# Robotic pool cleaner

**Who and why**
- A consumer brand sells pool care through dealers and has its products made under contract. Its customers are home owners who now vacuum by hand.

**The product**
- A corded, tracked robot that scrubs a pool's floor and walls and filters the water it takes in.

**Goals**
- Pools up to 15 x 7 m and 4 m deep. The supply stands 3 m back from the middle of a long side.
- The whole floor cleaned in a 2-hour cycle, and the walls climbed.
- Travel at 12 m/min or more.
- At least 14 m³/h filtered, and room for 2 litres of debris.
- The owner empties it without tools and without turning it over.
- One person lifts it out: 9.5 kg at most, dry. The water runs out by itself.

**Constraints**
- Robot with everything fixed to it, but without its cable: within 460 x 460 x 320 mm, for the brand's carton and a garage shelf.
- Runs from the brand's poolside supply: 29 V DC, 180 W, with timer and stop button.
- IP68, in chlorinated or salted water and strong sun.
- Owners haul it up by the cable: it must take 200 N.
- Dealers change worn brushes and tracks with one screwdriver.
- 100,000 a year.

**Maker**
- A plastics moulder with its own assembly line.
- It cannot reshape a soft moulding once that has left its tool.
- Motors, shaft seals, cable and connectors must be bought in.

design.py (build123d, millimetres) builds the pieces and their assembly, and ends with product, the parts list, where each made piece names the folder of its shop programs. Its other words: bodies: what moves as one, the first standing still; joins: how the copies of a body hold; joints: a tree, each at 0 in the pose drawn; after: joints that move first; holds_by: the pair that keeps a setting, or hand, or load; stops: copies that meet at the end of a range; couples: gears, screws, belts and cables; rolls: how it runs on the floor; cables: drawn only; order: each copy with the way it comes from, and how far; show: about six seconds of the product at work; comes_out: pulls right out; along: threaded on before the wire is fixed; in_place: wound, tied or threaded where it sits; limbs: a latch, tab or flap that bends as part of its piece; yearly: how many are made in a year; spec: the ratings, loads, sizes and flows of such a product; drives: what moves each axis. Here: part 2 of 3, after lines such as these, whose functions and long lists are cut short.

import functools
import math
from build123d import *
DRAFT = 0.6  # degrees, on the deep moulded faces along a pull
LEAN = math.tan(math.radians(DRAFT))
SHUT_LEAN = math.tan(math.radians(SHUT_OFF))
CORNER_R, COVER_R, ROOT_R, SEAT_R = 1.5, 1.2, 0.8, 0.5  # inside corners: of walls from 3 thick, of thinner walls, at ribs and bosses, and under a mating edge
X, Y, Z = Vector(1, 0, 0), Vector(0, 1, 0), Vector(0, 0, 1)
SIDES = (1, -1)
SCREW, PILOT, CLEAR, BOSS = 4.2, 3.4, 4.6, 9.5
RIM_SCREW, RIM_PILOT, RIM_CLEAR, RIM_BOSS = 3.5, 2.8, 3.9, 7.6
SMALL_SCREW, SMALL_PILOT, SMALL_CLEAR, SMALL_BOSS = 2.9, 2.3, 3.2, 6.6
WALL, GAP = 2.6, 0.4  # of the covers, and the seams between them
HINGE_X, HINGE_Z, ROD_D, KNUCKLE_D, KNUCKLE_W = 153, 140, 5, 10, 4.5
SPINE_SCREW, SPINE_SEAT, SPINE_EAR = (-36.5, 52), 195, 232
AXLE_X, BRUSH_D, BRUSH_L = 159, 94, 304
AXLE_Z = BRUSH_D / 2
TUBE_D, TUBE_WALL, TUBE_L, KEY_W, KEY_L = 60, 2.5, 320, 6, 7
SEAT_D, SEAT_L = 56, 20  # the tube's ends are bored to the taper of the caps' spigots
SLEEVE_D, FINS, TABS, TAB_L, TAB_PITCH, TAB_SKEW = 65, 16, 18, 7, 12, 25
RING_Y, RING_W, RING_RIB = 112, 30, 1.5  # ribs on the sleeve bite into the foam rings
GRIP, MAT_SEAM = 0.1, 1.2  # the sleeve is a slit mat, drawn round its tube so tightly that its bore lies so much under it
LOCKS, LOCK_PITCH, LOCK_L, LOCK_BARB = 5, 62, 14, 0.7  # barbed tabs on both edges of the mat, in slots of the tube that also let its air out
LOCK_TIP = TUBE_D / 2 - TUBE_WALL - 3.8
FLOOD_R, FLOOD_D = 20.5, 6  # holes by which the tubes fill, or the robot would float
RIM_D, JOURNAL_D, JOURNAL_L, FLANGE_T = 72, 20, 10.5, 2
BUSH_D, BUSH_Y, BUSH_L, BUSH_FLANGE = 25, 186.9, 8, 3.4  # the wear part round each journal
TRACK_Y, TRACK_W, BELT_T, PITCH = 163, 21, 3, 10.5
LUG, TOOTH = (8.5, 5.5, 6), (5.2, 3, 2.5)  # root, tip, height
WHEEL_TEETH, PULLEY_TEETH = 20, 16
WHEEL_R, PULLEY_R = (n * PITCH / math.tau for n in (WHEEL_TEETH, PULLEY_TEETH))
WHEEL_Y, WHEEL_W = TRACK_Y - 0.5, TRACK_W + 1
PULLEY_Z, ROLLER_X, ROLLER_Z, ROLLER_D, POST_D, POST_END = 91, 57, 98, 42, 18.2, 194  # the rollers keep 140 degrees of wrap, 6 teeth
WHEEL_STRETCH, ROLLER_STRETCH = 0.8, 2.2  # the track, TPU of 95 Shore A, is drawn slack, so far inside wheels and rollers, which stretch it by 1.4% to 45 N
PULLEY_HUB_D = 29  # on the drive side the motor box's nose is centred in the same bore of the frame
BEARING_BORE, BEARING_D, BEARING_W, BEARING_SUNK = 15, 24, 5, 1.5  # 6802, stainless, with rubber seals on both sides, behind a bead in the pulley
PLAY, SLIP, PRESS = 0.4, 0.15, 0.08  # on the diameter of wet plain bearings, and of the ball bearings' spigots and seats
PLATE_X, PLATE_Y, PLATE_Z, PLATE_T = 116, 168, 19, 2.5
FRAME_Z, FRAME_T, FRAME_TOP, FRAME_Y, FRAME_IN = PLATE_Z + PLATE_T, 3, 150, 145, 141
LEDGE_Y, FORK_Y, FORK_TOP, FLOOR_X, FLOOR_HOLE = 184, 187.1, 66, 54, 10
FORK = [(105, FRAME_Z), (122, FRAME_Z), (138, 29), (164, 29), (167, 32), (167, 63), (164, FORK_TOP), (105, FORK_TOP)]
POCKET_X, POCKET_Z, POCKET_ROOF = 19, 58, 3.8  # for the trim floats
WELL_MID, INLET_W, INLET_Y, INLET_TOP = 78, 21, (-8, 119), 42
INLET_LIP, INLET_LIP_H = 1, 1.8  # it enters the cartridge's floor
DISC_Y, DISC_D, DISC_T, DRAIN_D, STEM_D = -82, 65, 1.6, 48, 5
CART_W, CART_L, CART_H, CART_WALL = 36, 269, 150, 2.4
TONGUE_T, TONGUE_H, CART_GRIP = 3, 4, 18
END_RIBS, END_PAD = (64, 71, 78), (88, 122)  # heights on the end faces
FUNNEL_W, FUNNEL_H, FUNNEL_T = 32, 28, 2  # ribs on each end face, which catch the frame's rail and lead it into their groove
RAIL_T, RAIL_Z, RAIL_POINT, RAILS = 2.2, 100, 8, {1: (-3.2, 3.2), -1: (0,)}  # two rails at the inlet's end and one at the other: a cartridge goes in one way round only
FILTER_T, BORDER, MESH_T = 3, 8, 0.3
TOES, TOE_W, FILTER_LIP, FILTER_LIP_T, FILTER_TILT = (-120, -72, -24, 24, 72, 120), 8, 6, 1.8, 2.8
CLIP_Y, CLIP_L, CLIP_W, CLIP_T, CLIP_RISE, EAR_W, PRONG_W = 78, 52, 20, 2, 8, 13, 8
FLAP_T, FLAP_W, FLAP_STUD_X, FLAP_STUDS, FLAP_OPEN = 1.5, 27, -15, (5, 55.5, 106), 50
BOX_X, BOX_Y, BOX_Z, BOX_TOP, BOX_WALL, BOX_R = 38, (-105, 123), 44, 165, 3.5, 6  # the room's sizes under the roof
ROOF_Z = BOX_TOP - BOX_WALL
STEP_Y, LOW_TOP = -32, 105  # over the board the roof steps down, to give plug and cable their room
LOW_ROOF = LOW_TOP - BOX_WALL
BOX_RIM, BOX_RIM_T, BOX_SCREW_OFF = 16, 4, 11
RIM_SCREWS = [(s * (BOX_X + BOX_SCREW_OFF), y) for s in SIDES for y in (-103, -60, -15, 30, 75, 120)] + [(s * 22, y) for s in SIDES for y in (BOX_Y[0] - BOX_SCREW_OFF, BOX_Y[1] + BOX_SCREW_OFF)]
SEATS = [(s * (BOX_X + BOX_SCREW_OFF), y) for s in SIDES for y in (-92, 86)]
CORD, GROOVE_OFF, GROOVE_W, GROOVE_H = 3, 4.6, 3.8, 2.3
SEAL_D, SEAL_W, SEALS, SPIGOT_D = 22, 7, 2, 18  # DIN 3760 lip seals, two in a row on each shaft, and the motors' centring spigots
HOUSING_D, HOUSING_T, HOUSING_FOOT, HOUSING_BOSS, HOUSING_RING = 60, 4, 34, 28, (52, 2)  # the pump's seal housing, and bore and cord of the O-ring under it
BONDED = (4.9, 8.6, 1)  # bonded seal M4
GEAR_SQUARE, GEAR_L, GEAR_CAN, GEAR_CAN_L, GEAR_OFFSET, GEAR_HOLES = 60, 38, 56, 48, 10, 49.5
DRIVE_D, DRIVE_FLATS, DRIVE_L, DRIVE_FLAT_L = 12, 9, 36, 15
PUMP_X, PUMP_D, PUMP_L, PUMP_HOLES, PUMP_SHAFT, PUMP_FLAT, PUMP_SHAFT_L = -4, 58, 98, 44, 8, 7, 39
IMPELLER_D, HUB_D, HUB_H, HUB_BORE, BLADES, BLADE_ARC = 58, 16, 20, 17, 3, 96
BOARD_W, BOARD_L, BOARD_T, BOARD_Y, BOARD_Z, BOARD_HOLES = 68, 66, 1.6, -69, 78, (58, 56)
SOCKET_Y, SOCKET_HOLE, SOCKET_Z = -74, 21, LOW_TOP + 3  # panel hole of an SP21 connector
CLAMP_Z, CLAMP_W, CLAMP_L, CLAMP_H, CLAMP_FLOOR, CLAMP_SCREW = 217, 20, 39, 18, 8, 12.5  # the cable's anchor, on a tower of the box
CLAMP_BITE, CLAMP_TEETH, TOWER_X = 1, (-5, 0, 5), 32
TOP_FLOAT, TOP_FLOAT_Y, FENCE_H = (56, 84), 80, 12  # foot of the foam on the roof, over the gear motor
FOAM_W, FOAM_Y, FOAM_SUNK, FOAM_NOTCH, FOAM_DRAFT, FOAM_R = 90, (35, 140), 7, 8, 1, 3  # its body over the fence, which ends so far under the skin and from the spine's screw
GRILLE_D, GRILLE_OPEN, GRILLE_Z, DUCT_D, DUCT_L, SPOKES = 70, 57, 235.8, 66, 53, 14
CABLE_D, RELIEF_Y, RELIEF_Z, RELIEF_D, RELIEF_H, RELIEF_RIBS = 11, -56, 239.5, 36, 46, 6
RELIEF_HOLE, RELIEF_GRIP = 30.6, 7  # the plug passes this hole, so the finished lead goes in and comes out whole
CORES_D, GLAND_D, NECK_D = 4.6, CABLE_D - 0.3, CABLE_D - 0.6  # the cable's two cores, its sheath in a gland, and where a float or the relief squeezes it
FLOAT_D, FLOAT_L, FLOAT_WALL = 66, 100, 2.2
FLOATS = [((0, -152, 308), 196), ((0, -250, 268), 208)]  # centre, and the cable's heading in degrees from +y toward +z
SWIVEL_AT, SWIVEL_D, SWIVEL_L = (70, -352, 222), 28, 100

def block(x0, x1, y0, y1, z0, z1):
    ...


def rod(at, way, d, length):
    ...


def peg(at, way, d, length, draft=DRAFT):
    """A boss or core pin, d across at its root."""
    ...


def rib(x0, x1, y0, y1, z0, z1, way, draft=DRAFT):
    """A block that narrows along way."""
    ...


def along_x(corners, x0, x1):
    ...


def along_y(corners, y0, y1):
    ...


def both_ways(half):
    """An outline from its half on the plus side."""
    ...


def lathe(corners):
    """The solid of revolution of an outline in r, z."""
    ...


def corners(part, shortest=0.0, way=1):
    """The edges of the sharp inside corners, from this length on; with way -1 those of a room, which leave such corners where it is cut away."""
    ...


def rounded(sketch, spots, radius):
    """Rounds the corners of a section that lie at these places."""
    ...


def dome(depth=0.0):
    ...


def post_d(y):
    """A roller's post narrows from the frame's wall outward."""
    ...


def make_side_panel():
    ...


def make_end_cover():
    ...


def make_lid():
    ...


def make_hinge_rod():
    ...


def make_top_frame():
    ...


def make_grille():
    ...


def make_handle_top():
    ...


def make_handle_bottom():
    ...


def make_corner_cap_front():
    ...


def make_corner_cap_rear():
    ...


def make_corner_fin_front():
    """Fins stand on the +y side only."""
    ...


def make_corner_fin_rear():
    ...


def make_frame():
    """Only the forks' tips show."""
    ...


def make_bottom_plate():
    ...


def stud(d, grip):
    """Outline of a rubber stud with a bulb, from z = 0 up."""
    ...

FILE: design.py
def make_drain_disc():
    with BuildPart() as disc:
        with BuildSketch(Plane.XZ):
            Polygon((0, -DISC_T + 0.8), (1.2, -DISC_T + 0.8), (1.5, -DISC_T), (8, -DISC_T), (DISC_D / 2, -1), (DISC_D / 2, 0), *stud(STEM_D, PLATE_T), align=None)
        revolve(axis=Axis.Z)
    return disc.part


TRIM = (FORK[0][0] - POCKET_X - 1.8, LEDGE_Y - FRAME_Y, POCKET_Z - FRAME_Z - FRAME_T + 1.2)  # a little larger than its pocket


def make_trim_float():
    """Both lie on the gear motor's side. With the top float they bring the robot's weight in water onto its middle."""
    with BuildPart() as foam:  # closed cells
        Box(*TRIM)
    return foam.part


FOAM_Z = BOX_TOP + FENCE_H + GAP


def make_top_float():
    """It fills the room under the spine, so that the robot sinks only slightly and the jet holds it on a wall."""
    with BuildPart() as foam:  # rigid, with closed cells
        with BuildSketch(Plane.XY.offset(FOAM_Z)) as plan:
            with Locations((0, sum(FOAM_Y) / 2)):
                Rectangle(FOAM_W, FOAM_Y[1] - FOAM_Y[0])
            with Locations(Vector(SPINE_SCREW) + (X + Y) * FOAM_NOTCH):
                Rectangle(FOAM_W, FOAM_W, align=Align.MAX, mode=Mode.SUBTRACT)
            fillet(plan.vertices(), FOAM_R)
        extrude(amount=RELIEF_Z - FOAM_Z, taper=FOAM_DRAFT)
        add(dome(FOAM_SUNK), mode=Mode.INTERSECT)
        with BuildSketch(Plane.XY.offset(BOX_TOP)):
            with Locations((0, TOP_FLOAT_Y)):
                Rectangle(*TOP_FLOAT)
        extrude(amount=FOAM_Z - BOX_TOP)
    return foam.part


# ---------------------------------------------------------------- brushes and tracks

def mat_rows():
    """What stands on the mat: each row's degrees from the seam, and its solids as they would stand along +x. Long fins and rows of tabs take turns."""
    root, tip = SLEEVE_D / 2 - 1, BRUSH_D / 2

    def fin(z0, z1, tip=tip):
        return Solid.extrude(Face(Wire.make_polygon([(root, -1.1, z0), (tip, -0.6, z0), (tip, 0.6, z0), (root, 1.1, z0)])), Z * (z1 - z0))

    ribs = [fin(s * (RING_Y + 3), s * (RING_Y + RING_W - 3), SLEEVE_D / 2 + RING_RIB) for s in SIDES]
    ends = [fin(s * (RING_Y + RING_W + 0.2), s * (BRUSH_L / 2 - 0.5)) for s in SIDES]
    tab = fin(-TAB_L / 2, TAB_L / 2, tip - 1).rotate(Axis.X, TAB_SKEW - 90)
    long, short = [fin(-RING_Y + 0.2, RING_Y - 0.2), *ribs, *ends], [*ends, *(tab.moved(Pos(0, 0, (k - (TABS - 1) / 2) * TAB_PITCH)) for k in range(TABS))]
    return [(k * 180 / FINS, long if k % 2 else short) for k in range(1, 2 * FINS)]


LOCK_PLACES = [(k - (LOCKS - 1) / 2) * LOCK_PITCH for k in range(LOCKS)]


def mat_locks(side):
    """The barbed tabs under one edge of the mat, whose seam lies along +x."""
    root, back, flank = TUBE_D / 2 + 1, TUBE_D / 2 - TUBE_WALL - 0.3, KEY_W / 2
    outline = [(root, MAT_SEAM / 2), (LOCK_TIP, MAT_SEAM / 2), (LOCK_TIP, flank - 1.2), (back - 0.7, flank + LOCK_BARB), (back, flank + LOCK_BARB), (back, flank), (root, flank)]
    return [Solid.extrude(Face(Wire.make_polygon([(x, side * y, z - LOCK_L / 2) for x, y in outline])), Z * LOCK_L) for z in LOCK_PLACES]


def make_brush_sleeve():
    with BuildPart() as sleeve:  # moulded curled, not flat
        with BuildSketch():
            Circle(SLEEVE_D / 2)
            Circle((TUBE_D - GRIP) / 2, mode=Mode.SUBTRACT)
            Rectangle(SLEEVE_D, MAT_SEAM, align=(Align.MIN, Align.CENTER), mode=Mode.SUBTRACT)
        extrude(amount=BRUSH_L / 2, both=True)
        add([lock for s in SIDES for lock in mat_locks(s)])
        add([fin.rotate(Axis.Z, turn) for turn, row in mat_rows() for fin in row], clean=False)
    return sleeve.part


def make_climbing_ring():
    with BuildPart() as ring:  # PVA sponge with open cells: it soaks full and gives no lift
        with BuildSketch():
            Circle(BRUSH_D / 2)
            Circle((SLEEVE_D - GRIP) / 2, mode=Mode.SUBTRACT)
        extrude(amount=RING_W / 2, both=True)
    return ring.part


def make_brush_tube():
    with BuildPart() as tube:
        with BuildSketch():
            Circle(TUBE_D / 2)
            Circle(TUBE_D / 2 - TUBE_WALL, mode=Mode.SUBTRACT)
        extrude(amount=TUBE_L / 2, both=True)
        with BuildSketch(Plane.YZ):
            with Locations([(0, s * TUBE_L / 2) for s in SIDES]):
                SlotOverall(2 * KEY_L, KEY_W, rotation=90)
            with Locations([(0, z) for z in LOCK_PLACES]):
                SlotCenterToCenter(LOCK_L, KEY_W, rotation=90)
        extrude(amount=TUBE_D, mode=Mode.SUBTRACT)
        for s in SIDES:
            add([peg((0, 0, s * TUBE_L / 2), Z * -s, SEAT_D, SEAT_L + 1), peg((0, 0, s * TUBE_L / 2), Z * -s, SEAT_D + 1, 0.6, 45)], mode=Mode.SUBTRACT)
    return tube.part


def toothed(pitch_r, teeth, z0, z1):
    """A drum with a groove for each of the track's teeth, the first along +x; it narrows toward z1."""
    tip, (root, top, high) = pitch_r - BELT_T / 2, TOOTH
    with BuildPart() as drum:
        add(peg((0, 0, z0), Z, 2 * (tip + WHEEL_STRETCH), z1 - z0))
        with PolarLocations(0, teeth):
            add(Solid.make_loft([Wire.make_polygon([(tip - high - 0.3 - e, -top / 2 - 0.3 - e, z), (tip + 1.4, -root / 2 - 0.9 - e, z), (tip + 1.4, root / 2 + 0.9 + e, z), (tip - high - 0.3 - e, top / 2 + 0.3 + e, z)])
                                 for z, e in ((z0, 0), (z1, (z1 - z0) * LEAN))], ruled=True), mode=Mode.SUBTRACT)
    return drum.part


CAP_WEB, CAP_RIM = (TUBE_L - BRUSH_L) / 2, WHEEL_Y - BRUSH_L / 2
CAP_END, CAP_BORE, CAP_BOSS, HUB_KEY = CAP_RIM + WHEEL_W, 54, CAP_RIM + 14, 2.4


def make_end_cap():
    """z = 0 lies at the sleeve's end."""
    seat, tip = (SEAT_D + PRESS) / 2, CAP_WEB - SEAT_L
    with BuildPart() as cap:
        with BuildSketch(Plane.XZ) as section:
            Polygon((0, CAP_WEB), (seat - 2.5, CAP_WEB), (seat - 2.25, tip), (seat - 0.9, tip), (seat - (SEAT_L - 1.5) * LEAN, tip + 1.5), (seat, CAP_WEB),
                    (RIM_D / 2 - 2.5, CAP_WEB), (RIM_D / 2 - 2.4, 0), (RIM_D / 2, 0), (RIM_D / 2 - 0.15, CAP_RIM), (0, CAP_RIM), align=None)
            rounded(section, [(seat - 2.5, CAP_WEB), (RIM_D / 2 - 2.5, CAP_WEB)], COVER_R)
            rounded(section, [(seat, CAP_WEB)], SEAT_R)
        revolve(axis=Axis.Z)
        add(toothed(WHEEL_R, WHEEL_TEETH, CAP_RIM, CAP_END))
        add([peg((0, 0, CAP_END), -Z, CAP_BORE, WHEEL_W), peg((0, 0, CAP_END), -Z, CAP_BORE + 2 * SEAT_R, SEAT_R + 0.1, 45)], mode=Mode.SUBTRACT)
        add(peg((0, 0, CAP_RIM), Z, BOSS, CAP_BOSS - CAP_RIM))
        fillet(corners(cap.part, 25), COVER_R)
        with PolarLocations(0, 4):
            add(rib(3.5, CAP_BORE / 2 + 1, -0.9, 0.9, CAP_RIM, CAP_BOSS - 2, Z))
            add(rib(CAP_BORE / 2 - 3, CAP_BORE / 2 + 1, -HUB_KEY / 2, HUB_KEY / 2, CAP_RIM, CAP_END - 0.3, Z))  # keys of the hub flange
        add(peg((0, 0, CAP_BOSS), -Z, PILOT + 0.1, 14.5), mode=Mode.SUBTRACT)
        with PolarLocations(FLOOD_R, 4, 45):
            Hole(FLOOD_D / 2)
        for s in SIDES:  # two ribs are the key in the tube's notch
            add(rib(seat - 1, RIM_D / 2 - 1.5, s * (KEY_W / 2 - 1.8), s * (KEY_W / 2 - 0.15), CAP_WEB - KEY_L + KEY_W / 2, CAP_WEB, -Z))
    return cap.part


HUB_FLOOR = CAP_BOSS - CAP_END + 2.5


def make_hub_flange():
    """z = 0 lies on the end cap's face."""
    r, deep, out, spigot = JOURNAL_D / 2, CAP_BOSS - CAP_END, JOURNAL_L, (CAP_BORE - SLIP) / 2
    with BuildPart() as hub:
        with BuildSketch(Plane.XZ) as section:
            Polygon((CLEAR / 2, deep), (7, deep), (7.3, 0), (spigot - 2.3, 0), (spigot - 2.2, -3), (spigot - 0.6, -3), (spigot, -2.4), (spigot, 0), (RIM_D / 2, 0), (RIM_D / 2, 1), (RIM_D / 2 - 1, FLANGE_T),
                    (RIM_D / 2 - 7, FLANGE_T), (RIM_D / 2 - 7.5, FLANGE_T - 0.5), (RIM_D / 2 - 9.5, FLANGE_T - 0.5), (RIM_D / 2 - 10, FLANGE_T), (r + 0.045, FLANGE_T), (r - 0.045, out - 0.6), (r - 0.6, out),
                    (r - 2.3, out), (r - 2.4, FLANGE_T), (5, FLANGE_T), (4.8, HUB_FLOOR), (CLEAR / 2, HUB_FLOOR), align=None)
            rounded(section, [(7.3, 0), (r, FLANGE_T), (r - 2.4, FLANGE_T)], FLANGE_T / 2)
            rounded(section, [(spigot - 2.3, 0)], ROOT_R)
            rounded(section, [(spigot, 0), (4.8, HUB_FLOOR)], SEAT_R)
        revolve(axis=Axis.Z)
        with PolarLocations(FLOOD_R, 4, 45):
            Hole(FLOOD_D / 2)
        with PolarLocations(spigot, 4):  # notches for the end cap's keys
            Box(8, HUB_KEY - 2 * (WHEEL_W - 3) * LEAN + SLIP, 4, align=(Align.CENTER, Align.CENTER, Align.MAX), mode=Mode.SUBTRACT)
    return hub.part


def make_axle_bush():
    """Its foot lies in the fork's notch, which keeps it from turning, and under the side panel's collar; +x points out of the notch."""
    r, bore = BUSH_D / 2, JOURNAL_D + PLAY
    with BuildPart() as bush:
        with BuildSketch() as foot:
            Circle(r)
            Rectangle(r, BUSH_D, align=(Align.MIN, Align.CENTER))
            fillet(foot.vertices().group_by(Axis.X)[-1], 2)
        extrude(amount=BUSH_FLANGE)
        add(peg((0, 0, BUSH_FLANGE), Z, BUSH_D - 0.2, BUSH_L - BUSH_FLANGE))
        add([peg((0, 0, 0), Z, bore + 0.08, BUSH_L), peg((0, 0, 0), Z, bore + 1, 0.6, 45)], mode=Mode.SUBTRACT)
    return bush.part


PULLEY_END, PULLEY_HUB = WHEEL_W + 0.5, WHEEL_Y - FRAME_Y


def make_pulley():
    """z = 0 lies on the flange, beside the track."""
    seat, top = (BEARING_D - PRESS) / 2, PULLEY_END - BEARING_SUNK
    with BuildPart() as pulley:
        add(rod((0, 0, -2.5), Z, 2 * PULLEY_R + 4, 2.5))
        add(toothed(PULLEY_R, PULLEY_TEETH, 0, PULLEY_END))
        add(peg((0, 0, PULLEY_END), -Z, 2 * PULLEY_R - 14, PULLEY_END), mode=Mode.SUBTRACT)
        add(peg((0, 0, 0), Z, BEARING_D + 5.4, PULLEY_END))
        with PolarLocations(0, PULLEY_TEETH // 4, 180 / PULLEY_TEETH):
            add(rib(BEARING_D / 2, PULLEY_R - 6, -0.9, 0.9, 0, PULLEY_END - 2, Z))
        add(lathe([(0, 0), (BEARING_D / 2 - 1.5, 0), (BEARING_D / 2 - 1.3, top - BEARING_W), (seat, top - BEARING_W), (seat, top), (seat - 0.3, top + 0.2), (seat - 0.3, top + 0.5), (seat + 0.4, PULLEY_END), (0, PULLEY_END)]), mode=Mode.SUBTRACT)
        add(peg((0, 0, -2.5), -Z, PULLEY_HUB_D, PULLEY_HUB - 2.5) - peg((0, 0, -PULLEY_HUB), Z, PULLEY_HUB_D - 4.4, PULLEY_HUB - 2.5))
        add(peg((0, 0, -2.5), -Z, DRIVE_D + 5.6, PULLEY_HUB - 2.5))
        with PolarLocations(0, 4, 45):
            add(rib(DRIVE_D / 2 + 1.5, PULLEY_HUB_D / 2 - 1.5, -1, 1, -2.5, 0.5 - PULLEY_HUB, -Z))
        with BuildSketch(Plane.XY.offset(-PULLEY_HUB)):  # the draft wedges the shaft's flats, which carry the torque
            Circle(DRIVE_D / 2 + 0.2)
            Rectangle(DRIVE_FLATS + 0.22, 20, mode=Mode.INTERSECT)
        extrude(amount=PULLEY_HUB - 2.5, taper=DRAFT, mode=Mode.SUBTRACT)
    return pulley.part


def make_roller():
    r, bore, h = ROLLER_D / 2, (post_d(WHEEL_Y + WHEEL_W / 2) + PLAY) / 2, WHEEL_W / 2
    half = [(bore, 0), (bore + 0.12, h - 0.5), (bore + 0.6, h), (bore + 2.3, h), (bore + 2.45, 1.2), (r - 2.6, 1.2), (r - 2.45, h), (r - 0.7, h), (r - 0.12, h - 0.6), (r, 0)]
    with BuildPart() as roller:
        with BuildSketch(Plane.XZ):
            Polygon(*half, *((a, -b) for a, b in half[-2:0:-1]), align=None)
        revolve(axis=Axis.Z)
        fillet(corners(roller.part), COVER_R)
    return roller.part


# The track's pitch line, anticlockwise in x, z: centre and radius of each wheel; a minus bends it backward
ROLLER_R = ROLLER_D / 2 - ROLLER_STRETCH + LUG[2] + BELT_T / 2
WHEELS = [(Vector(AXLE_X, AXLE_Z), WHEEL_R), (Vector(ROLLER_X, ROLLER_Z), -ROLLER_R), (Vector(0, PULLEY_Z), PULLEY_R), (Vector(-ROLLER_X, ROLLER_Z), -ROLLER_R), (Vector(-AXLE_X, AXLE_Z), WHEEL_R)]


def polar(turn):
    return Vector(math.cos(turn), math.sin(turn))


def track_turns():
    """The outward direction of the track as it runs onto and off each wheel."""
    runs = [math.atan2((b - a).Y, (b - a).X) - math.acos((p - q) / (b - a).length) for (a, p), (b, q) in zip(WHEELS, WHEELS[1:] + WHEELS[:1])]
    return [(on, on + math.copysign((math.copysign(1, r) * (off - on)) % math.tau, r)) for (_, r), on, off in zip(WHEELS, runs[-1:] + runs, runs)]


def track_line(out=0.0):
    """The arcs and runs of the line that lies so far outside the pitch line."""
    arcs = [[c + polar(t) * (r + out) for t in (on, (on + off) / 2, off)] for (c, r), (on, off) in zip(WHEELS, track_turns())]
    return [e for a, b in zip(arcs, arcs[1:] + arcs[:1]) for e in (Edge.make_three_point_arc(*a), Edge.make_line(a[2], b[0]))]


@functools.cache
def track_teeth():
    """Place and heading of each inner tooth; every second one has a lug outside."""
    edges = track_line()
    length = sum(e.length for e in edges)
    count, teeth = 2 * round(length / PITCH / 2), []
    for k in range(count):
        s, i = (k + 0.5) * length / count, 0
        while s > edges[i].length:
            s, i = s - edges[i].length, i + 1
        teeth.append((edges[i].position_at(s / edges[i].length), edges[i].tangent_at(s / edges[i].length)))
    return teeth


def wheel_turn(index):
    """Degrees from +x toward +z at which a tooth of the track lies in the middle of its wrap round that wheel."""
    (centre, r), (on, off) = WHEELS[index], track_turns()[index]
    tooth = min((p for p, _ in track_teeth()), key=lambda p: (p - centre - polar((on + off) / 2) * r).length)
    return math.degrees(math.atan2((tooth - centre).Y, (tooth - centre).X))


def tread(root, tip, high):
    return both_ways([(root / 2 + 0.2, 0.7), (tip / 2, BELT_T / 2 + high)])


def make_track():
    with BuildPart() as lug:
        with BuildSketch():
            Polygon(*tread(*LUG), align=None)
        extrude(amount=TRACK_W / 2, both=True)
        fillet(lug.edges().filter_by(Axis.X).group_by(Axis.Y)[-1], 2.5)
    places = [Location(p, math.degrees(math.atan2(t.Y, t.X))) for p, t in track_teeth()]
    with BuildPart() as track:
        with BuildSketch():
            add(Face(Wire(track_line(BELT_T / 2)), [Wire(track_line(-BELT_T / 2))]))
            with Locations(places):
                Polygon(*tread(*TOOTH), align=None)
        extrude(amount=TRACK_W / 2, both=True)
        with Locations(places[::2]):
            add(lug.part, rotation=(0, 0, 180))
    return track.part


# ---------------------------------------------------------------- cartridges; their origin is the middle of the underside

def cartridge_room():
    """The inside, which widens toward both panels."""
    y, w = CART_L / 2 - CART_WALL - 0.2, CART_W / 2 + 20
    return rib(0, w, -y - w * LEAN, y + w * LEAN, CART_WALL - w * LEAN, CART_H - CART_WALL - 0.2 + w * LEAN, -X).fuse(rib(0, -w, -y - w * LEAN, y + w * LEAN, CART_WALL - w * LEAN, CART_H - CART_WALL - 0.2 + w * LEAN, X))


def cartridge_openings():
    """The floor's inlet, the slots for the panels' toes and the holes for the flap's studs."""
    with BuildPart() as openings:
        with BuildSketch():
            with Locations((0, sum(INLET_Y) / 2)):
                Rectangle(INLET_W + 2 * (INLET_LIP + GAP), INLET_Y[1] - INLET_Y[0] + 2 * (INLET_LIP + GAP))
            with Locations([(s * (CART_W / 2 - 3), y) for s in SIDES for y in TOES]):
                Rectangle(2.4, TOE_W + 0.6)
            with Locations([(FLAP_STUD_X, y) for y in FLAP_STUDS]):
                Circle(1.5)
        extrude(amount=CART_WALL + 1)
    return openings.part


def funnel(end, wall=0.0):
    """Outline in x, z of the groove on the end face at +y (1) or -y (-1); with a wall, of the ribs round it."""
    def half(z):
        return max(RAILS[end]) + (RAIL_T + PLAY) / 2 + (RAIL_Z - INLET_TOP - z) * LEAN + wall

    top = END_RIBS[0] - 1.5 + wall
    return both_ways([(FUNNEL_W / 2 + wall - 0.1, 0.2 if wall else 0), (half(FUNNEL_H), FUNNEL_H), (half(top), top)])


def groove(end):
    y, top = CART_L / 2 - 0.1, END_RIBS[0]
    return along_y(funnel(end), end * (y - 2), end * (y + 9)) & along_x([(end * (y - top * LEAN), 0), (end * (y + 9), 0), (end * (y + 9), top), (end * (y - 0.1), top)], -CART_W, CART_W)


def make_cartridge():
    y, top = CART_L / 2, CART_H + CLIP_RISE + CLIP_T
    with BuildPart() as frame:
        add([rib(0, s * CART_W / 2, -y, y, 0, CART_H, X * s) for s in SIDES])
        for s, t in ((s, t) for s in SIDES for t in SIDES):
            add([rib(0, s * 12, t * (y - 1), t * (y + 3), z - 0.9, z + 0.9, X * s) for z in END_RIBS])
            add(rib(0, s * 10, t * (y - 1), t * (y + 1), *END_PAD, X * s))
        with BuildSketch(Plane.YZ):  # tongue round ends and top, with the prongs for the clips
            with Locations((0, END_RIBS[0])):
                Rectangle(CART_L + 2 * TONGUE_H, CART_H + TONGUE_H - END_RIBS[0], align=(Align.CENTER, Align.MIN))
            with Locations([(s * CLIP_Y, CART_H) for s in SIDES]):
                Rectangle(CLIP_W + 2, 20, align=(Align.CENTER, Align.MIN), mode=Mode.SUBTRACT)
            for s in SIDES:
                with Locations((s * CLIP_Y, 0)):
                    for t in SIDES:
                        prong = [(PRONG_W / 2 - 1.8, CART_H - 1), (PRONG_W / 2, CART_H - 1), (PRONG_W / 2, top + 0.1), (PRONG_W / 2 + 0.7, top + 0.1), (PRONG_W / 2 + 0.7, top + 0.7), (PRONG_W / 2 - 0.6, top + 3), (PRONG_W / 2 - 1.8, top + 3)]
                        Polygon(*[(t * a, b) for a, b in prong[::t]], align=None)
        extrude(amount=TONGUE_T / 2, both=True)
        with BuildSketch(Plane.YZ) as grip:
            with Locations((0, CART_H + CART_GRIP - 10)):
                RectangleRounded(56, 20, 6)
        for s in SIDES:
            extrude(grip.sketch, amount=s * 7, taper=DRAFT)
        with BuildSketch(Plane.YZ.offset(7)) as hole:
            with Locations((0, CART_H + CART_GRIP - 10)):
                RectangleRounded(50, 14, 3.5)
        finger = extrude(hole.sketch, amount=-7, taper=DRAFT, mode=Mode.SUBTRACT)
        mirror(finger, Plane.YZ, mode=Mode.SUBTRACT)
        for end in SIDES:
            add(along_y(funnel(end, FUNNEL_T), end * (y - 1), end * (y + TONGUE_H)))
            add(groove(end), mode=Mode.SUBTRACT)
        add(cartridge_room(), mode=Mode.SUBTRACT)
        add(cartridge_openings(), mode=Mode.SUBTRACT)
    return frame.part


def make_inlet_flap():
    with BuildPart() as flap:
        with BuildSketch():
            with Locations((0, sum(INLET_Y) / 2)):
                Rectangle(FLAP_W, INLET_Y[1] - INLET_Y[0] + FLAP_W - INLET_W)
            with Locations([(FLAP_STUD_X, y) for y in FLAP_STUDS]):
                Rectangle(5, 10)
        extrude(amount=FLAP_T)
        with Locations([Location((FLAP_STUD_X, y, 0), (180, 0, 0)) for y in FLAP_STUDS]):
            add(lathe([(0, 0), *stud(3, CART_WALL)]))
    return flap.part


MESH_L, MESH_H = CART_L - BORDER - 2, CART_H - BORDER - 4


def make_filter_panel():
    """It lies in x, y with its inner face on z = 0."""
    w, h, toe = CART_L - 2 * BORDER, CART_H - 2 * BORDER - 4, CART_WALL + 0.3
    with BuildPart() as panel:
        with BuildSketch():
            RectangleRounded(CART_L, CART_H, 2)
            Rectangle(w, h, mode=Mode.SUBTRACT)
            Rectangle(w, 3)
            Rectangle(3, h)
            for s in SIDES:
                Rectangle(math.hypot(w, h) + 2, 3, s * math.degrees(math.atan2(h, w)))
            with Locations([(s * CLIP_Y, CART_H / 2) for s in SIDES]):
                SlotOverall(20, EAR_W, rotation=90)
            with Locations([(x, -CART_H / 2) for x in TOES]):
                Rectangle(TOE_W + 1, 2 * toe, mode=Mode.SUBTRACT)
        extrude(amount=FILTER_T)
        x, y, low = CART_L / 2 - CART_WALL - GAP, CART_H / 2 - CART_WALL - GAP, CART_WALL + FLAP_T + 0.2 - CART_H / 2
        add([rib(s * (x - FILTER_LIP_T), s * x, low, y, 0, -FILTER_LIP, -Z) for s in SIDES])  # a lip inside the cartridge: stiff, and shut though the border bows
        add([rib(-x, x, y - FILTER_LIP_T, y, 0, -FILTER_LIP, -Z), rib(-x, x, low, low + FILTER_LIP_T, 0, -4, -Z)])
        with Locations([(x, -CART_H / 2) for x in TOES]):  # toes in the cartridge's floor, which wedge the border tight
            add(along_x([(toe, 0), (toe + 2.5, 0), (toe + 2.5, -4), (0.3, -4), (0.3, -2.3), (0.7, -1.8), (toe, -2)], -TOE_W / 2, TOE_W / 2))
        ear = CART_H / 2 + 10
        add(along_x([(ear - 4, FILTER_T), (ear + 0.4, FILTER_T - 1.1), (ear + 0.4, FILTER_T)], -CART_L / 2, CART_L / 2), mode=Mode.SUBTRACT)  # over this ramp a clip draws an ear tight
        add(make_filter_mesh(), mode=Mode.SUBTRACT)
    return panel.part


def make_filter_mesh():
    with BuildPart() as mesh:
        with BuildSketch():
            RectangleRounded(MESH_L, MESH_H, 2)
        extrude(amount=MESH_T)
    return mesh.part


def clip_line():
    return [(7, CLIP_RISE), (13, 0), (CLIP_L / 2, 0)]


def make_cartridge_clip():
    with BuildPart() as clip:
        with BuildSketch(Plane.XZ):
            Polygon(*both_ways([(8, CLIP_RISE + CLIP_T), (14, CLIP_T), (CLIP_L / 2, CLIP_T), *clip_line()[::-1]]), align=None)
        extrude(amount=CLIP_W / 2, both=True)
        with BuildSketch():
            RectangleRounded(CLIP_L, CLIP_W, 4)
            Rectangle(TONGUE_T + 0.4, PRONG_W + 0.2, mode=Mode.SUBTRACT)
            with Locations([(s * (CART_W + FILTER_T - 0.3) / 2, 0) for s in SIDES]):
                Rectangle(FILTER_T + 0.3, EAR_W + 0.4, mode=Mode.SUBTRACT)
        extrude(amount=20, mode=Mode.INTERSECT)
    return clip.part


# ---------------------------------------------------------------- motor unit

def box_outline(out, z):
    """The outline that lies so far outside the box's room at its roof."""
    with BuildSketch(Plane.XY.offset(z), mode=Mode.PRIVATE) as outline:
        with Locations((0, sum(BOX_Y) / 2)):
            RectangleRounded(2 * (BOX_X + out), BOX_Y[1] - BOX_Y[0] + 2 * out, BOX_R + out)
    return outline.sketch


MOUTH = (ROOF_Z - BOX_Z) * LEAN
GEAR_Z = PULLEY_Z + GEAR_OFFSET
GEAR_SCREWS = [(s * GEAR_HOLES / 2, BOX_Y[1] + BOX_WALL + 0.2, GEAR_Z + t * GEAR_HOLES / 2) for s in SIDES for t in SIDES]
PUMP_HOLE_PLACES = [(0, s * PUMP_HOLES / 2) for s in SIDES]
PUMP_SCREWS = [(PUMP_X + x, y, BOX_TOP + HOUSING_T) for x, y in PUMP_HOLE_PLACES]
BOARD_SCREWS = [(s * BOARD_HOLES[0] / 2, BOARD_Y + t * BOARD_HOLES[1] / 2, BOARD_Z) for s in SIDES for t in SIDES]
CLAMP_SCREWS = [RELIEF_Y + s * CLAMP_SCREW for s in SIDES]
SEAL_FLOOR = 3.5  # over a motor's face
SEAL_TOP = SEAL_FLOOR + SEALS * SEAL_W
NOSE_L = FRAME_Y - 0.5 - BOX_Y[1]
RING_GROOVE = (HOUSING_RING[0] / 2 - 0.2, HOUSING_RING[0] / 2 + 2.5, 0.75 * HOUSING_RING[1])  # radii and depth


def seal_bore(mouth):
    """From the motor's face outward: its spigot's hole, the seals' seat and a lead-in."""
    return [(0, -2), (SPIGOT_D / 2 + 0.05, -2), (SPIGOT_D / 2 + 0.05, SEAL_FLOOR), (SEAL_D / 2, SEAL_FLOOR), (SEAL_D / 2, SEAL_TOP), (SEAL_D / 2 + 0.4, mouth), (0, mouth)]


def sealed_hole():
    """From under a bonded seal inward: its flat seat, and the hole."""
    return lathe([(0, 3), (BONDED[1] / 2 + 0.5, 3), (BONDED[1] / 2 + 0.5, 0), (2.15, 0), (2.15, -6), (0, -6)])

def roof_step(wall):
    """What the low roof takes from the room; with the wall, from the outside."""
    return rib(-BOX_X - 20, BOX_X + 20, BOX_Y[0] - 20, STEP_Y - wall, LOW_ROOF + wall, BOX_TOP + 1, -Z)


def clamp_face(z):
    """x of the tower's face, on which the cable clamp stands."""
    return CLAMP_W + (z - CLAMP_Z) * LEAN


def tower_holes():
    return [peg((TOWER_X, y, CLAMP_Z), -X, PILOT + 0.15, TOWER_X - CLAMP_W + 1) for y in CLAMP_SCREWS]


def tower():
    """A web on the low roof, with a rib under each of the clamp's screws."""
    foot, top = LOW_TOP - 1, CLAMP_Z + CLAMP_H / 2 + 0.5
    with BuildPart(mode=Mode.PRIVATE) as post:
        add(rib(clamp_face(foot), clamp_face(foot) + 4.4, RELIEF_Y - CLAMP_L / 2 - 1.5, STEP_Y - 1, foot, top, Z))
        add(rib(CLAMP_W, BOX_X + BOX_WALL + 0.5, RELIEF_Y - CLAMP_SCREW - 5.5, RELIEF_Y + CLAMP_SCREW + 5.5, foot, LOW_TOP + 0.3, X))  # the roof slopes under the side core
        for y in CLAMP_SCREWS:
            add([rib(CLAMP_W + 1, TOWER_X, y - 1.4, y + 1.4, foot, CLAMP_Z, X), peg((CLAMP_W + 1, y, CLAMP_Z), X, BOSS, TOWER_X - CLAMP_W - 1)])
        fillet(corners(post.part, 50), ROOT_R)
        add(tower_holes(), mode=Mode.SUBTRACT)
    return post.part


def box_room():
    with BuildPart() as room:
        extrude(box_outline(MOUTH, BOX_Z), amount=ROOF_Z - BOX_Z, taper=DRAFT)
        add(roof_step(0), mode=Mode.SUBTRACT)
        fillet(corners(room.part, way=-1).filter_by_position(Axis.Z, BOX_Z + 1, BOX_TOP), BOX_WALL / 2)
        for s in SIDES:  # square seats for the gearhead
            add(block(s * (GEAR_HOLES / 2 - 4), s * (GEAR_HOLES / 2 + 4), BOX_Y[1] + 2, BOX_Y[1], GEAR_Z - GEAR_SQUARE / 2, ROOF_Z), mode=Mode.SUBTRACT)
    return room.part


def make_motor_box():
    with BuildPart() as box:
        extrude(box_outline(MOUTH + BOX_WALL, BOX_Z), amount=BOX_TOP - BOX_Z, taper=DRAFT)
        add(roof_step(BOX_WALL), mode=Mode.SUBTRACT)
        fillet(box.edges().group_by(Axis.Z)[-1], 1)
        extrude(box_outline(BOX_RIM, BOX_Z), amount=BOX_RIM_T, taper=DRAFT)
        fillet(corners(box.part), BOX_WALL / 2)
        with Locations([(x, y, BOX_Z + BOX_RIM_T) for x, y in RIM_SCREWS]):
            add(peg((0, 0, 0), Z, RIM_BOSS, 9.5))
        for x, y in RIM_SCREWS:  # gussets
            reach = (x - math.copysign(7.5, x), x, y - 1, y + 1) if abs(x) > BOX_X else (x - 1, x + 1, y - math.copysign(7.5, y), y)
            add(rib(*reach, BOX_Z + BOX_RIM_T, BOX_Z + BOX_RIM_T + 9, Z))
        with Locations(Location((0, BOX_Y[1], PULLEY_Z), (-90, 0, 0))):  # the nose holds the drive's seals, and centres the box in the frame
            tip = PULLEY_HUB_D / 2 - SLIP
            add(lathe([(0, 2), (tip + (NOSE_L - 2.6) * LEAN, 2), (tip, NOSE_L - 0.6), (tip - 0.6, NOSE_L), (0, NOSE_L)]))
        fillet(corners(box.part, 50), BOX_WALL / 2)
        add(rib(-SEAL_D / 2 - 5, SEAL_D / 2 + 5, BOX_Y[1] + 3, BOX_Y[1] + BOX_RIM - 1, BOX_Z + 2, BOX_Z + BOX_RIM_T + 0.25, Y))  # the rim slopes under the side core
        add([peg((0, SOCKET_Y, LOW_TOP), Z, SOCKET_HOLE + 11, SOCKET_Z - LOW_TOP), tower()])
        with BuildSketch(Plane.XY.offset(BOX_TOP)):  # a fence grips the top float
            with Locations((0, TOP_FLOAT_Y)):
                Rectangle(TOP_FLOAT[0] + 3.6, TOP_FLOAT[1] + 3.6)
                Rectangle(TOP_FLOAT[0] - 1.2, TOP_FLOAT[1] - 1.2, mode=Mode.SUBTRACT)
        extrude(amount=FENCE_H, taper=DRAFT)
        add(peg((*SPINE_SCREW, BOX_TOP - 1), Z, BOSS, SPINE_SEAT - BOX_TOP + 1))
        add(box_room(), mode=Mode.SUBTRACT)
        with Locations(BOARD_SCREWS):
            add(peg((0, 0, LOW_ROOF - BOARD_Z), -Z, SMALL_BOSS + 0.4, LOW_ROOF - BOARD_Z))
        with BuildPart(mode=Mode.SUBTRACT):
            with BuildSketch(Plane.XY.offset(BOX_Z)):
                add(box_outline(GROOVE_OFF + GROOVE_W / 2, 0))
                add(box_outline(GROOVE_OFF - GROOVE_W / 2, 0), mode=Mode.SUBTRACT)
            extrude(amount=GROOVE_H)
            with Locations(BOARD_SCREWS):
                add(peg((0, 0, 0), Z, SMALL_PILOT + 0.15, LOW_ROOF - BOARD_Z - 1))
            with Locations([(x, y, BOX_Z) for x, y in RIM_SCREWS]):
                add(peg((0, 0, 0), Z, RIM_PILOT + 0.1, 11.5))
            with Locations([(x, y, BOX_Z) for x, y in SEATS]):
                add(rod((0, 0, 0), Z, CLEAR, BOX_RIM_T))
            add(peg((*SPINE_SCREW, SPINE_SEAT), -Z, PILOT + 0.1, SPINE_SEAT - BOX_TOP - 2))
            with Locations(Location((0, BOX_Y[1], PULLEY_Z), (-90, 0, 0))):
                add(lathe(seal_bore(NOSE_L)))
            with Locations([Location(p, (-90, 0, 0)) for p in GEAR_SCREWS]):
                add(sealed_hole())
            with Locations((PUMP_X, 0, BOX_TOP)):  # holes for the seal housing and its screws, and the groove of its O-ring
                inner, outer, deep = RING_GROOVE
                add([peg((0, 0, 0), -Z, HOUSING_FOOT + 0.25, BOX_WALL), *(peg((x, y, 0), -Z, 4.5, BOX_WALL) for x, y in PUMP_HOLE_PLACES)])
                add(lathe([(inner, 0), (outer, 0), (outer, -deep), (inner, -deep)]))
            with Locations((0, SOCKET_Y, SOCKET_Z)):
                add(lathe([(0, 0), (SOCKET_HOLE / 2 + 2.5, 0), (SOCKET_HOLE / 2 + 2.5, -1.55), (SOCKET_HOLE / 2 + 0.17, -1.55), (SOCKET_HOLE / 2 + 0.1, -8), (0, -8)]))
    return box.part


def make_seal_housing():
    """z = 0 lies on the pump motor's face, on heat paste: the foot leads the motor's heat through the roof to the flange, which lies in the stream."""
    foot, rim, boss, flange, top = HOUSING_FOOT / 2, HOUSING_D / 2, HOUSING_BOSS / 2, BOX_WALL + HOUSING_T, SEAL_TOP + 1
    with BuildPart() as housing:
        with BuildSketch(Plane.XZ):
            Polygon((0, 0), (foot - 0.5, 0), (foot, 0.5), (foot, BOX_WALL), (rim - 0.3, BOX_WALL), (rim, BOX_WALL + 0.3), (rim, flange), (boss, flange), (boss, top - 0.5), (boss - 0.5, top), (0, top), align=None)
        revolve(axis=Axis.Z)
        add(lathe(seal_bore(top)), mode=Mode.SUBTRACT)
        with Locations(PUMP_HOLE_PLACES):
            Hole(2.15)
    return housing.part


JAW_X = CABLE_D / 2 - 0.2


def make_cable_clamp():
    """One of two like jaws, which slides in beside a cable along z. Two screws draw their teeth into the sheath; a post on each keeps them from crushing the cores."""
    wall, post, tooth = 2.2, 2 * JAW_X, CABLE_D / 2 - CLAMP_BITE
    with BuildPart() as jaw:
        add(rib(JAW_X, CLAMP_W + 1, -CLAMP_L / 2, CLAMP_L / 2, -CLAMP_H / 2, CLAMP_H / 2, X))
        add(rib(CLAMP_FLOOR, CLAMP_W + 1, wall - CLAMP_L / 2, CLAMP_L / 2 - wall, wall - CLAMP_H / 2, CLAMP_H / 2 - wall, -X), mode=Mode.SUBTRACT)
        add(along_y([(clamp_face(CLAMP_Z + z) + x, z) for x, z in ((0, -CLAMP_H), (2, -CLAMP_H), (2, CLAMP_H), (0, CLAMP_H))], -CLAMP_L, CLAMP_L), mode=Mode.SUBTRACT)
        add([peg((JAW_X, -CLAMP_SCREW, 0), -X, BOSS, post), rib(JAW_X - post, JAW_X, -JAW_X - 3, 0.1 - JAW_X, 1 - CLAMP_H / 2, CLAMP_H / 2 - 1, -X)])
        with Locations([(0, 0, z) for z in CLAMP_TEETH]):
            add(along_y([(JAW_X, -1.1), (JAW_X, 1.1), (tooth, 0.4), (tooth, -0.4)], -JAW_X - 1, JAW_X))
        add([peg((CLAMP_FLOOR, s * CLAMP_SCREW, 0), -X, CLEAR, CLAMP_W, -DRAFT) for s in SIDES], mode=Mode.SUBTRACT)
    return jaw.part


SACHET, SACHET_Y = (50, 32, 9), 70


def make_box_lid():
    with BuildPart() as lid:
        extrude(box_outline(BOX_RIM, BOX_Z), amount=-BOX_WALL, taper=DRAFT)
        with BuildSketch(Plane.XY.offset(BOX_Z)):  # locating lip and cross ribs
            add(box_outline(MOUTH - 0.3, 0))
            add(box_outline(MOUTH - 2.3, 0), mode=Mode.SUBTRACT)
            with Locations([(0, SACHET_Y - (k - 0.5) * (SACHET[1] + 3)) for k in range(6)]):
                Rectangle(2 * BOX_X, 2)
        extrude(amount=3)
        for spots, d in ((RIM_SCREWS, RIM_CLEAR), (SEATS, CLEAR)):
            with Locations([(x, y, BOX_Z) for x, y in spots]):
                add(peg((0, 0, 0), -Z, d + 0.1, BOX_WALL), mode=Mode.SUBTRACT)
    return lid.part


def make_box_seal():
    with BuildPart() as seal:
        path = box_outline(GROOVE_OFF, 0).wire()
        with BuildSketch(Plane.XZ):
            with Locations((BOX_X + GROOVE_OFF, 0)):
                Circle(CORD / 2)
        sweep(path=path)
    return seal.part


def make_desiccant():
    with BuildPart() as sachet:
        Box(*SACHET)
        fillet(sachet.edges(), 3)
    return sachet.part


def make_shaft_seal(shaft):
    """DIN 3760 type A with a stainless spring; the open side faces +z. Both of a pair are packed with grease: the outer keeps the grit off, the inner runs in the shut room between them."""
    r, h, w = shaft / 2, (SEAL_D - shaft) / 2, SEAL_W
    ring = [(0.93, 0), (1, 0.1), (1, 0.9), (0.93, 1), (0.76, 1), (0.72, 0.95), (0.72, 0.28)]
    lip = [(0.3, 0.28), (0.25, 0.42), (0.3, 0.56), (0.3, 0.76), (0.36, 0.8), (0.36, 0.88), (0.3, 0.95), (0.23, 0.95), (0, 0.72), (0.205, 0.28), (0.22, 0)]
    with BuildPart() as seal:
        add(lathe([*((r + a * h, b * w) for a, b in ring), *((r + a * w, b * w) for a, b in lip)]))
    return seal.part


GEAR_BACK = GEAR_L + GEAR_CAN_L
GEAR_TAGS = [(-20, GEAR_OFFSET + s * 8, -GEAR_BACK) for s in SIDES]
PUMP_TAGS = [(s * 14, -16, -PUMP_L) for s in SIDES]


def make_gear_motor():
    """The gearhead's face lies on z = 0, with the shaft along +z."""
    with BuildPart() as motor:
        with BuildSketch():
            with Locations((0, GEAR_OFFSET)):
                RectangleRounded(GEAR_SQUARE, GEAR_SQUARE, 5)
        extrude(amount=-12)
        with Locations((0, GEAR_OFFSET, 0)):
            add([rod((0, 0, -12), -Z, GEAR_SQUARE - 1, GEAR_L - 12), rod((0, 0, -GEAR_L), -Z, GEAR_CAN, GEAR_CAN_L), rod((0, 0, -GEAR_BACK), -Z, 20, 3)])
            with GridLocations(GEAR_HOLES, GEAR_HOLES, 2, 2):
                Hole(2, 10)
        add(rod((0, 0, 0), Z, SPIGOT_D, 3))
        add(rod((0, 0, -20), Z, DRIVE_D + 0.1, 24), mode=Mode.SUBTRACT)
        with Locations(GEAR_TAGS):
            Box(4.8, 0.8, 10)
    return motor.part


def make_drive_shaft():
    with BuildPart() as shaft:
        add(rod((0, 0, -19.9), Z, DRIVE_D, DRIVE_L + 19.9))
        chamfer(shaft.edges().group_by(Axis.Z)[-1], 0.9)
        with Locations([(s * (DRIVE_FLATS / 2 + 2), 0, DRIVE_L) for s in SIDES]):
            Box(4, DRIVE_D, 2 * DRIVE_FLAT_L, mode=Mode.SUBTRACT)
    return shaft.part


def make_pump_motor():
    with BuildPart() as motor:
        add(rod((0, 0, 0), -Z, PUMP_D, PUMP_L))
        chamfer(motor.edges().filter_by(GeomType.CIRCLE), 1)
        with Locations(PUMP_HOLE_PLACES):
            Hole(2, 10)
        add([rod((0, 0, 0), Z, SPIGOT_D, 3), rod((0, 0, -PUMP_L), -Z, 24, 4)])
        with Locations([(s * 22, 0, -PUMP_L) for s in SIDES]):  # brush holders
            Box(18, 10, 8)
        with Locations(PUMP_TAGS):
            Box(4.8, 0.8, 10)
        add(rod((0, 0, -80), Z, PUMP_SHAFT + 0.1, 84), mode=Mode.SUBTRACT)
    return motor.part


def make_pump_shaft():
    with BuildPart() as shaft:
        add(rod((0, 0, -79.9), Z, PUMP_SHAFT, PUMP_SHAFT_L + 79.9))
        chamfer(shaft.edges().group_by(Axis.Z)[-1], 0.6)
        add(block(PUMP_FLAT - PUMP_SHAFT / 2, 9, -9, 9, PUMP_SHAFT_L - HUB_BORE - 1, PUMP_SHAFT_L), mode=Mode.SUBTRACT)
        add(rod((0, 0, PUMP_SHAFT_L), -Z, 4, 10), mode=Mode.SUBTRACT)
    return shaft.part


def blade_height(turn):
    return 2.5 + (HUB_H - 5) * turn / BLADE_ARC


def make_impeller():
    """Left-handed: turning anticlockwise from above it throws the water up, and its drag tightens its screw."""
    sections, roots, r = [], [], HUB_D / 2
    for k, reach in enumerate((0.8, 0.95, 1, 1, 1, 0.98, 0.9)):
        turn = BLADE_ARC * k / 6
        z, tip = blade_height(turn), reach * IMPELLER_D / 2
        sections.append(Wire.make_polygon([(r - 1.5, 0, z - 1.8), (tip, 0, z - 0.8), (tip, 0, z + 0.8), (r - 1.5, 0, z + 1.8)]).rotate(Axis.Z, -turn))
        foot = (1 - k / 3) * z * SHUT_LEAN  # the ends lean with the mould's parting
        roots.append(Wire.make_polygon([(r - 1, foot, 0), (r + 0.1, foot, 0), (r + 0.1 + 2 * z * LEAN, 0, z), (r - 1, 0, z)]).rotate(Axis.Z, -turn))  # under a blade the hub's draft runs the other way
    with BuildPart() as impeller:
        add(peg((0, 0, 0), Z, HUB_D, HUB_H))
        with PolarLocations(0, BLADES):
            add(Solid.make_loft(sections).fuse(Solid.make_loft(roots)))
        with BuildSketch():
            Circle(PUMP_SHAFT / 2 + 0.22)
            with Locations((PUMP_FLAT - PUMP_SHAFT / 2 + 0.22, 0)):
                Rectangle(5, 10, align=(Align.MIN, Align.CENTER), mode=Mode.SUBTRACT)
        extrude(amount=HUB_BORE, taper=DRAFT, mode=Mode.SUBTRACT)
        add(rod((0, 0, HUB_BORE), Z, 4.4, HUB_H), mode=Mode.SUBTRACT)
    return impeller.part


def make_control_board():
    with BuildPart() as board:
        with BuildSketch():
            Rectangle(BOARD_W, BOARD_L)
            with GridLocations(*BOARD_HOLES, 2, 2):
                Circle(SMALL_CLEAR / 2, mode=Mode.SUBTRACT)
        extrude(amount=BOARD_T)
    return board.part


SOCKET_PINS = [(s * 4, 0, -20) for s in SIDES]
PLUG_TOP = 52


def make_socket():
    """Its flange lies on z = 0."""
    with BuildPart() as socket:
        add(lathe([(0, -16), (SOCKET_HOLE / 2, -16), (SOCKET_HOLE / 2, 0), (15, 0), (15, 3), (12, 3), (12, 15), (9, 15), (9, 4), (0, 4)]))
        with Locations(SOCKET_PINS):
            Cylinder(1.25, 8)
    return socket.part


def make_socket_nut():
    with BuildPart() as nut:
        with BuildSketch():
            RegularPolygon(13, 6, major_radius=False)
            Circle(SOCKET_HOLE / 2, mode=Mode.SUBTRACT)
        extrude(amount=-5)
    return nut.part


def make_plug():
    with BuildPart() as plug:
        add(lathe([(0, 4), (8.9, 4), (8.9, 15), (12, 15), (12, 5), (15, 5), (15, 21), (11.5, 23), (11.5, 42), (8, PLUG_TOP), (GLAND_D / 2, PLUG_TOP), (GLAND_D / 2, PLUG_TOP - 8), (0, PLUG_TOP - 8)]))
        with PolarLocations(15.6, 12):
            Cylinder(1.5, 60, mode=Mode.SUBTRACT)
    return plug.part


# ---------------------------------------------------------------- on the cable

def make_strain_relief():
    """z = 0 lies on the spine. It only eases the bend: the clamp under it takes the pull."""
    r, foot, step, outline = NECK_D / 2, RELIEF_HOLE / 2, (RELIEF_H - 4) / RELIEF_RIBS, []
    for k in range(RELIEF_RIBS):
        z, out = 4 + k * step, 10.6 - 0.45 * k
        outline += [(r + 2, z), (r + 2, z + 2.6), (out, z + 2.8), (out - 0.2, z + step)]
    with BuildPart() as relief:
        with BuildSketch(Plane.XZ):
            Polygon((r + RELIEF_H * LEAN, 0), (foot - 3, 0), (foot - 2.8, -RELIEF_GRIP - 5), (foot - 0.8, -RELIEF_GRIP - 5), (foot + 1.2, -RELIEF_GRIP - 0.8), (foot + 1.2, -RELIEF_GRIP), (foot, -RELIEF_GRIP), (foot, 0),
                    (RELIEF_D / 2, 0), (RELIEF_D / 2, 1.8), (11, 4), *outline, (r, RELIEF_H), align=None)
        revolve(axis=Axis.Z)
        with Locations([(0, 0, 5.3 + k * step) for k in range(RELIEF_RIBS - 1)]):
            Box(7, 30, 2.4, mode=Mode.SUBTRACT)
    return relief.part


def float_line(wall):
    a, b = FLOAT_D / 2 - wall, FLOAT_L / 2 + 1.5 - wall
    return [(a * math.cos(t) - 0.02 * b * math.sin(t) * math.cos(t), b * math.sin(t)) for t in (k * math.pi / 16 for k in range(9))]


def float_body(wall):
    with BuildPart() as egg:
        with BuildSketch(Plane.XZ):
            with BuildLine():
                line = Spline(*float_line(wall), tangents=[(-0.02, 1), (-1, 0)])
                Polyline(line @ 1, (0, 0), line @ 0)
            make_face()
        revolve(axis=Axis.Z)
    return egg.part


def make_float_half():
    r = FLOAT_D / 2
    with BuildPart() as half:
        add(float_body(0))
        add(float_body(FLOAT_WALL) - peg((0, 0, FLOAT_L / 2), -Z, CABLE_D + 4.8, FLOAT_L / 2), mode=Mode.SUBTRACT)
        add(peg((0, 0, FLOAT_L / 2 + 2), -Z, NECK_D + 1.1, FLOAT_L / 2 + 2), mode=Mode.SUBTRACT)
        for turn in (0, 180):  # lips and rebates, by which two halves mesh
            with BuildSketch(Plane.XZ.rotated((0, 0, turn + 2))):
                Polygon((r - FLOAT_WALL, 0), (r - FLOAT_WALL, -1.5), (r - 1.25, -1.5), (r - 1.15, 0), align=None)
            revolve(axis=Axis.Z, revolution_arc=86)
            with BuildSketch(Plane.XZ.rotated((0, 0, turn + 90))):
                Polygon((r - 4, 0), (r - 1.1, 0), (r - 1.2, 1.6), (r - 4, 1.6), align=None)
            revolve(axis=Axis.Z, revolution_arc=90, mode=Mode.SUBTRACT)
    return half.part


def sloping(degrees):
    return Vector(0, math.cos(math.radians(degrees)), math.sin(math.radians(degrees)))


def cable_path():
    """From the plug, in a slack bend to the clamp, and through the floats to the swivel."""
    first, second = ([Vector(at) + sloping(slope) * k * FLOAT_L for k in ends] for (at, slope), ends in zip(FLOATS, ((-0.5, 0.45), (-0.45, 0.5))))
    runs = [[(0, SOCKET_Y, SOCKET_Z + PLUG_TOP - z) for z in (8, 0)], [(0, RELIEF_Y, z) for z in (CLAMP_Z - CLAMP_H / 2, RELIEF_Z + RELIEF_H)], first, second, [Vector(SWIVEL_AT) + X * x for x in (-4, 6)]]
    with BuildLine(mode=Mode.PRIVATE) as path:
        lines = [Line(*run) for run in runs]
        for a, b in zip(lines, lines[1:]):
            Spline(a @ 1, b @ 0, tangents=(a % 1, b % 0), tangent_scalars=(1.2, 1.2))
    return path.wire()


def make_cable():
    """The sheath round the twisted pair of cores."""
    path = cable_path()
    with BuildPart() as cable:
        with BuildSketch(Plane(path @ 0, z_dir=path % 0)):
            Circle(CABLE_D / 2)
            Circle(CORES_D / 2 + 0.3, mode=Mode.SUBTRACT)
        sweep(path=path)
    return cable.part


def make_swivel_body():
    r = SWIVEL_D / 2
    with BuildPart() as body:
        add(lathe([(0, 6), (GLAND_D / 2, 6), (GLAND_D / 2, 0), (8, 0), (r, 12), (r, 76), (8.1, 76), (8.1, 60), (10.1, 60), (10.1, 50), (0, 50)]))
    return body.part


def make_swivel_rotor():
    with BuildPart() as rotor:
        add(lathe([(0, 50.1), (10, 50.1), (10, 59.9), (8, 59.9), (8, 76.2), (SWIVEL_D / 2 - 1, 76.2), (SWIVEL_D / 2 - 1, 86), (8, SWIVEL_L), (CABLE_D / 2, SWIVEL_L), (CABLE_D / 2, SWIVEL_L - 6), (0, SWIVEL_L - 6)]))
    return rotor.part


# ---------------------------------------------------------------- standard parts

def make_screw(d, length, tapping=True):
    """Pan head with a cross recess; the shank points to -z."""
    head, high, point = (1.9 * d, 0.83 * d, 0.8 * d) if tapping else (2 * d, 0.775 * d, 0.12 * d)
    with BuildPart() as screw:
        add(lathe([(0, -length), (0.1 * d if tapping else d / 2 - point, -length), (d / 2, point - length), (d / 2, 0), (head / 2, 0), (head / 2, 0.55 * high), (0.42 * head, 0.85 * high), (0.3 * head, high), (0, high)]))
        with Locations((0, 0, high)):
            Box(0.5 * head, 0.2 * d, high, mode=Mode.SUBTRACT)
            Box(0.2 * d, 0.5 * head, high, mode=Mode.SUBTRACT)
    return screw.part


def make_o_ring(bore, cord):
    with BuildPart() as ring:
        Torus((bore + cord) / 2, cord / 2)
    return ring.part


def make_bonded_seal():
    """A stainless ring that takes the screw's clamp, with a rubber lip inside; as it lies squeezed."""
    with BuildPart() as ring:
        with BuildSketch():
            Circle(BONDED[1] / 2)
            Circle(BONDED[0] / 2, mode=Mode.SUBTRACT)
        extrude(amount=BONDED[2])
    return ring.part


def make_bearing_ring(bore, outside):
    with BuildPart() as ring:
        add(lathe([(bore / 2, 0), (outside / 2, 0), (outside / 2, BEARING_W), (bore / 2, BEARING_W)]))
    return ring.part


# ---------------------------------------------------------------- places

def facing(x, y, z, way, turn=0.0):
    """A piece's z along way * y, and its x turned by so many degrees from +x toward +z."""
    return Location(Plane((x, y, z), (math.cos(math.radians(turn)), 0, math.sin(math.radians(turn))), (0, way, 0)))


BRUSHES = [(AXLE_X, wheel_turn(0) + 90), (-AXLE_X, wheel_turn(4) - 90)]  # five teeth on, with the mat's seam at the top
PULLEY_TURN = wheel_turn(2)
ENDS = [Rot(0, 0, 0), Rot(0, 0, 180)]
WELLS = [end * Pos(WELL_MID, 0, INLET_TOP) for end in ENDS]
PANELS = [well * Location(Plane((s * CART_W / 2, 0, CART_H / 2), (0, s, 0), (s, 0, 0))) for well in WELLS for s in SIDES]
BEARINGS = [facing(0, s * (WHEEL_Y + PULLEY_END - BEARING_SUNK - BEARING_W), PULLEY_Z, s) for s in SIDES]
DOWN = Rot(180, 0, 0)
IMPELLER_Z = ROOF_Z + PUMP_SHAFT_L - HUB_BORE

if __name__ == "__main__":
    side_panel, end_cover, lid, hinge_rod, disc, trim = make_side_panel(), make_end_cover(), make_lid(), make_hinge_rod(), make_drain_disc(), make_trim_float()
    sleeve, ring, tube, end_cap, hub_flange, pulley, roller, track = make_brush_sleeve(), make_climbing_ring(), make_brush_tube(), make_end_cap(), make_hub_flange(), make_pulley(), make_roller(), make_track()
    cartridge, flap, panel, mesh, clip, float_half = make_cartridge(), make_inlet_flap(), make_filter_panel(), make_filter_mesh(), make_cartridge_clip(), make_float_half()
    bush, clamp, drive_seal, pump_seal = make_axle_bush(), make_cable_clamp(), make_shaft_seal(DRIVE_D), make_shaft_seal(PUMP_SHAFT)
    inner_ring, outer_ring, bonded_seal = make_bearing_ring(BEARING_BORE, 17.9), make_bearing_ring(18.1, BEARING_D), make_bonded_seal()
    short_screw, screw, handle_screw, clamp_screw, rim_screw, small_screw = make_screw(SCREW, 13), make_screw(SCREW, 19), make_screw(SCREW, 22), make_screw(SCREW, 38), make_screw(RIM_SCREW, 13), make_screw(SMALL_SCREW, 9.5)
    impeller_screw, motor_screw, pump_screw = (make_screw(4, length, False) for length in (10, 12, 16))
    on_gearhead, on_pump = [Location(p, (-90, 0, 0)) for p in GEAR_SCREWS], [Pos(p) for p in PUMP_SCREWS]
    assembly = Compound(children=[
        Location() * make_frame(),  # Frame-1
        Location() * make_bottom_plate(),  # Bottom plate-1
        *[end * Pos(WELL_MID, DISC_Y, PLATE_Z) * disc for end in ENDS],  # Drain disc
        *[Pos(s * (POCKET_X + 2.1 + TRIM[0] / 2), FRAME_Y + TRIM[1] / 2, (POCKET_Z + FRAME_Z + FRAME_T) / 2) * trim for s in SIDES],  # Trim float
        Location() * make_top_float(),  # Top float-1
        *[end * side_panel for end in ENDS],  # Side panel
        ENDS[1] * make_corner_cap_front(),  # Corner cap front-1
        ENDS[1] * make_corner_cap_rear(),  # Corner cap rear-1
        ENDS[0] * make_corner_fin_front(),  # Corner fin front-1
        ENDS[0] * make_corner_fin_rear(),  # Corner fin rear-1
        *[end * end_cover for end in ENDS],  # End cover
        *[end * lid for end in ENDS],  # Lid
        *[facing(s * HINGE_X, 0, HINGE_Z, 1) * hinge_rod for s in SIDES],  # Hinge rod
        Location() * make_top_frame(),  # Top frame-1
        Pos(PUMP_X, 0, GRILLE_Z) * make_grille(),  # Grille-1
        Location() * make_handle_top(),  # Handle top-1
        Location() * make_handle_bottom(),  # Handle bottom-1
        *[facing(x, 0, AXLE_Z, 1, turn) * tube for x, turn in BRUSHES],  # Brush tube
        *[facing(x, 0, AXLE_Z, 1, turn) * sleeve for x, turn in BRUSHES],  # Brush sleeve
        *[facing(x, s * (RING_Y + RING_W / 2), AXLE_Z, s) * ring for x, turn in BRUSHES for s in SIDES],  # Climbing ring
        *[facing(x, s * BRUSH_L / 2, AXLE_Z, s, turn) * end_cap for x, turn in BRUSHES for s in SIDES],  # End cap
        *[facing(x, s * (WHEEL_Y + WHEEL_W), AXLE_Z, s, turn) * hub_flange for x, turn in BRUSHES for s in SIDES],  # Hub flange
        *[facing(x, s * (WHEEL_Y + WHEEL_W + HUB_FLOOR), AXLE_Z, s) * short_screw for x, turn in BRUSHES for s in SIDES],  # Hub screw
        *[facing(x, s * BUSH_Y, AXLE_Z, s, 0 if x > 0 else 180) * bush for x, turn in BRUSHES for s in SIDES],  # Axle bush
        *[facing(0, s * (TRACK_Y + TRACK_W / 2), 0, -1) * track for s in SIDES],  # Track
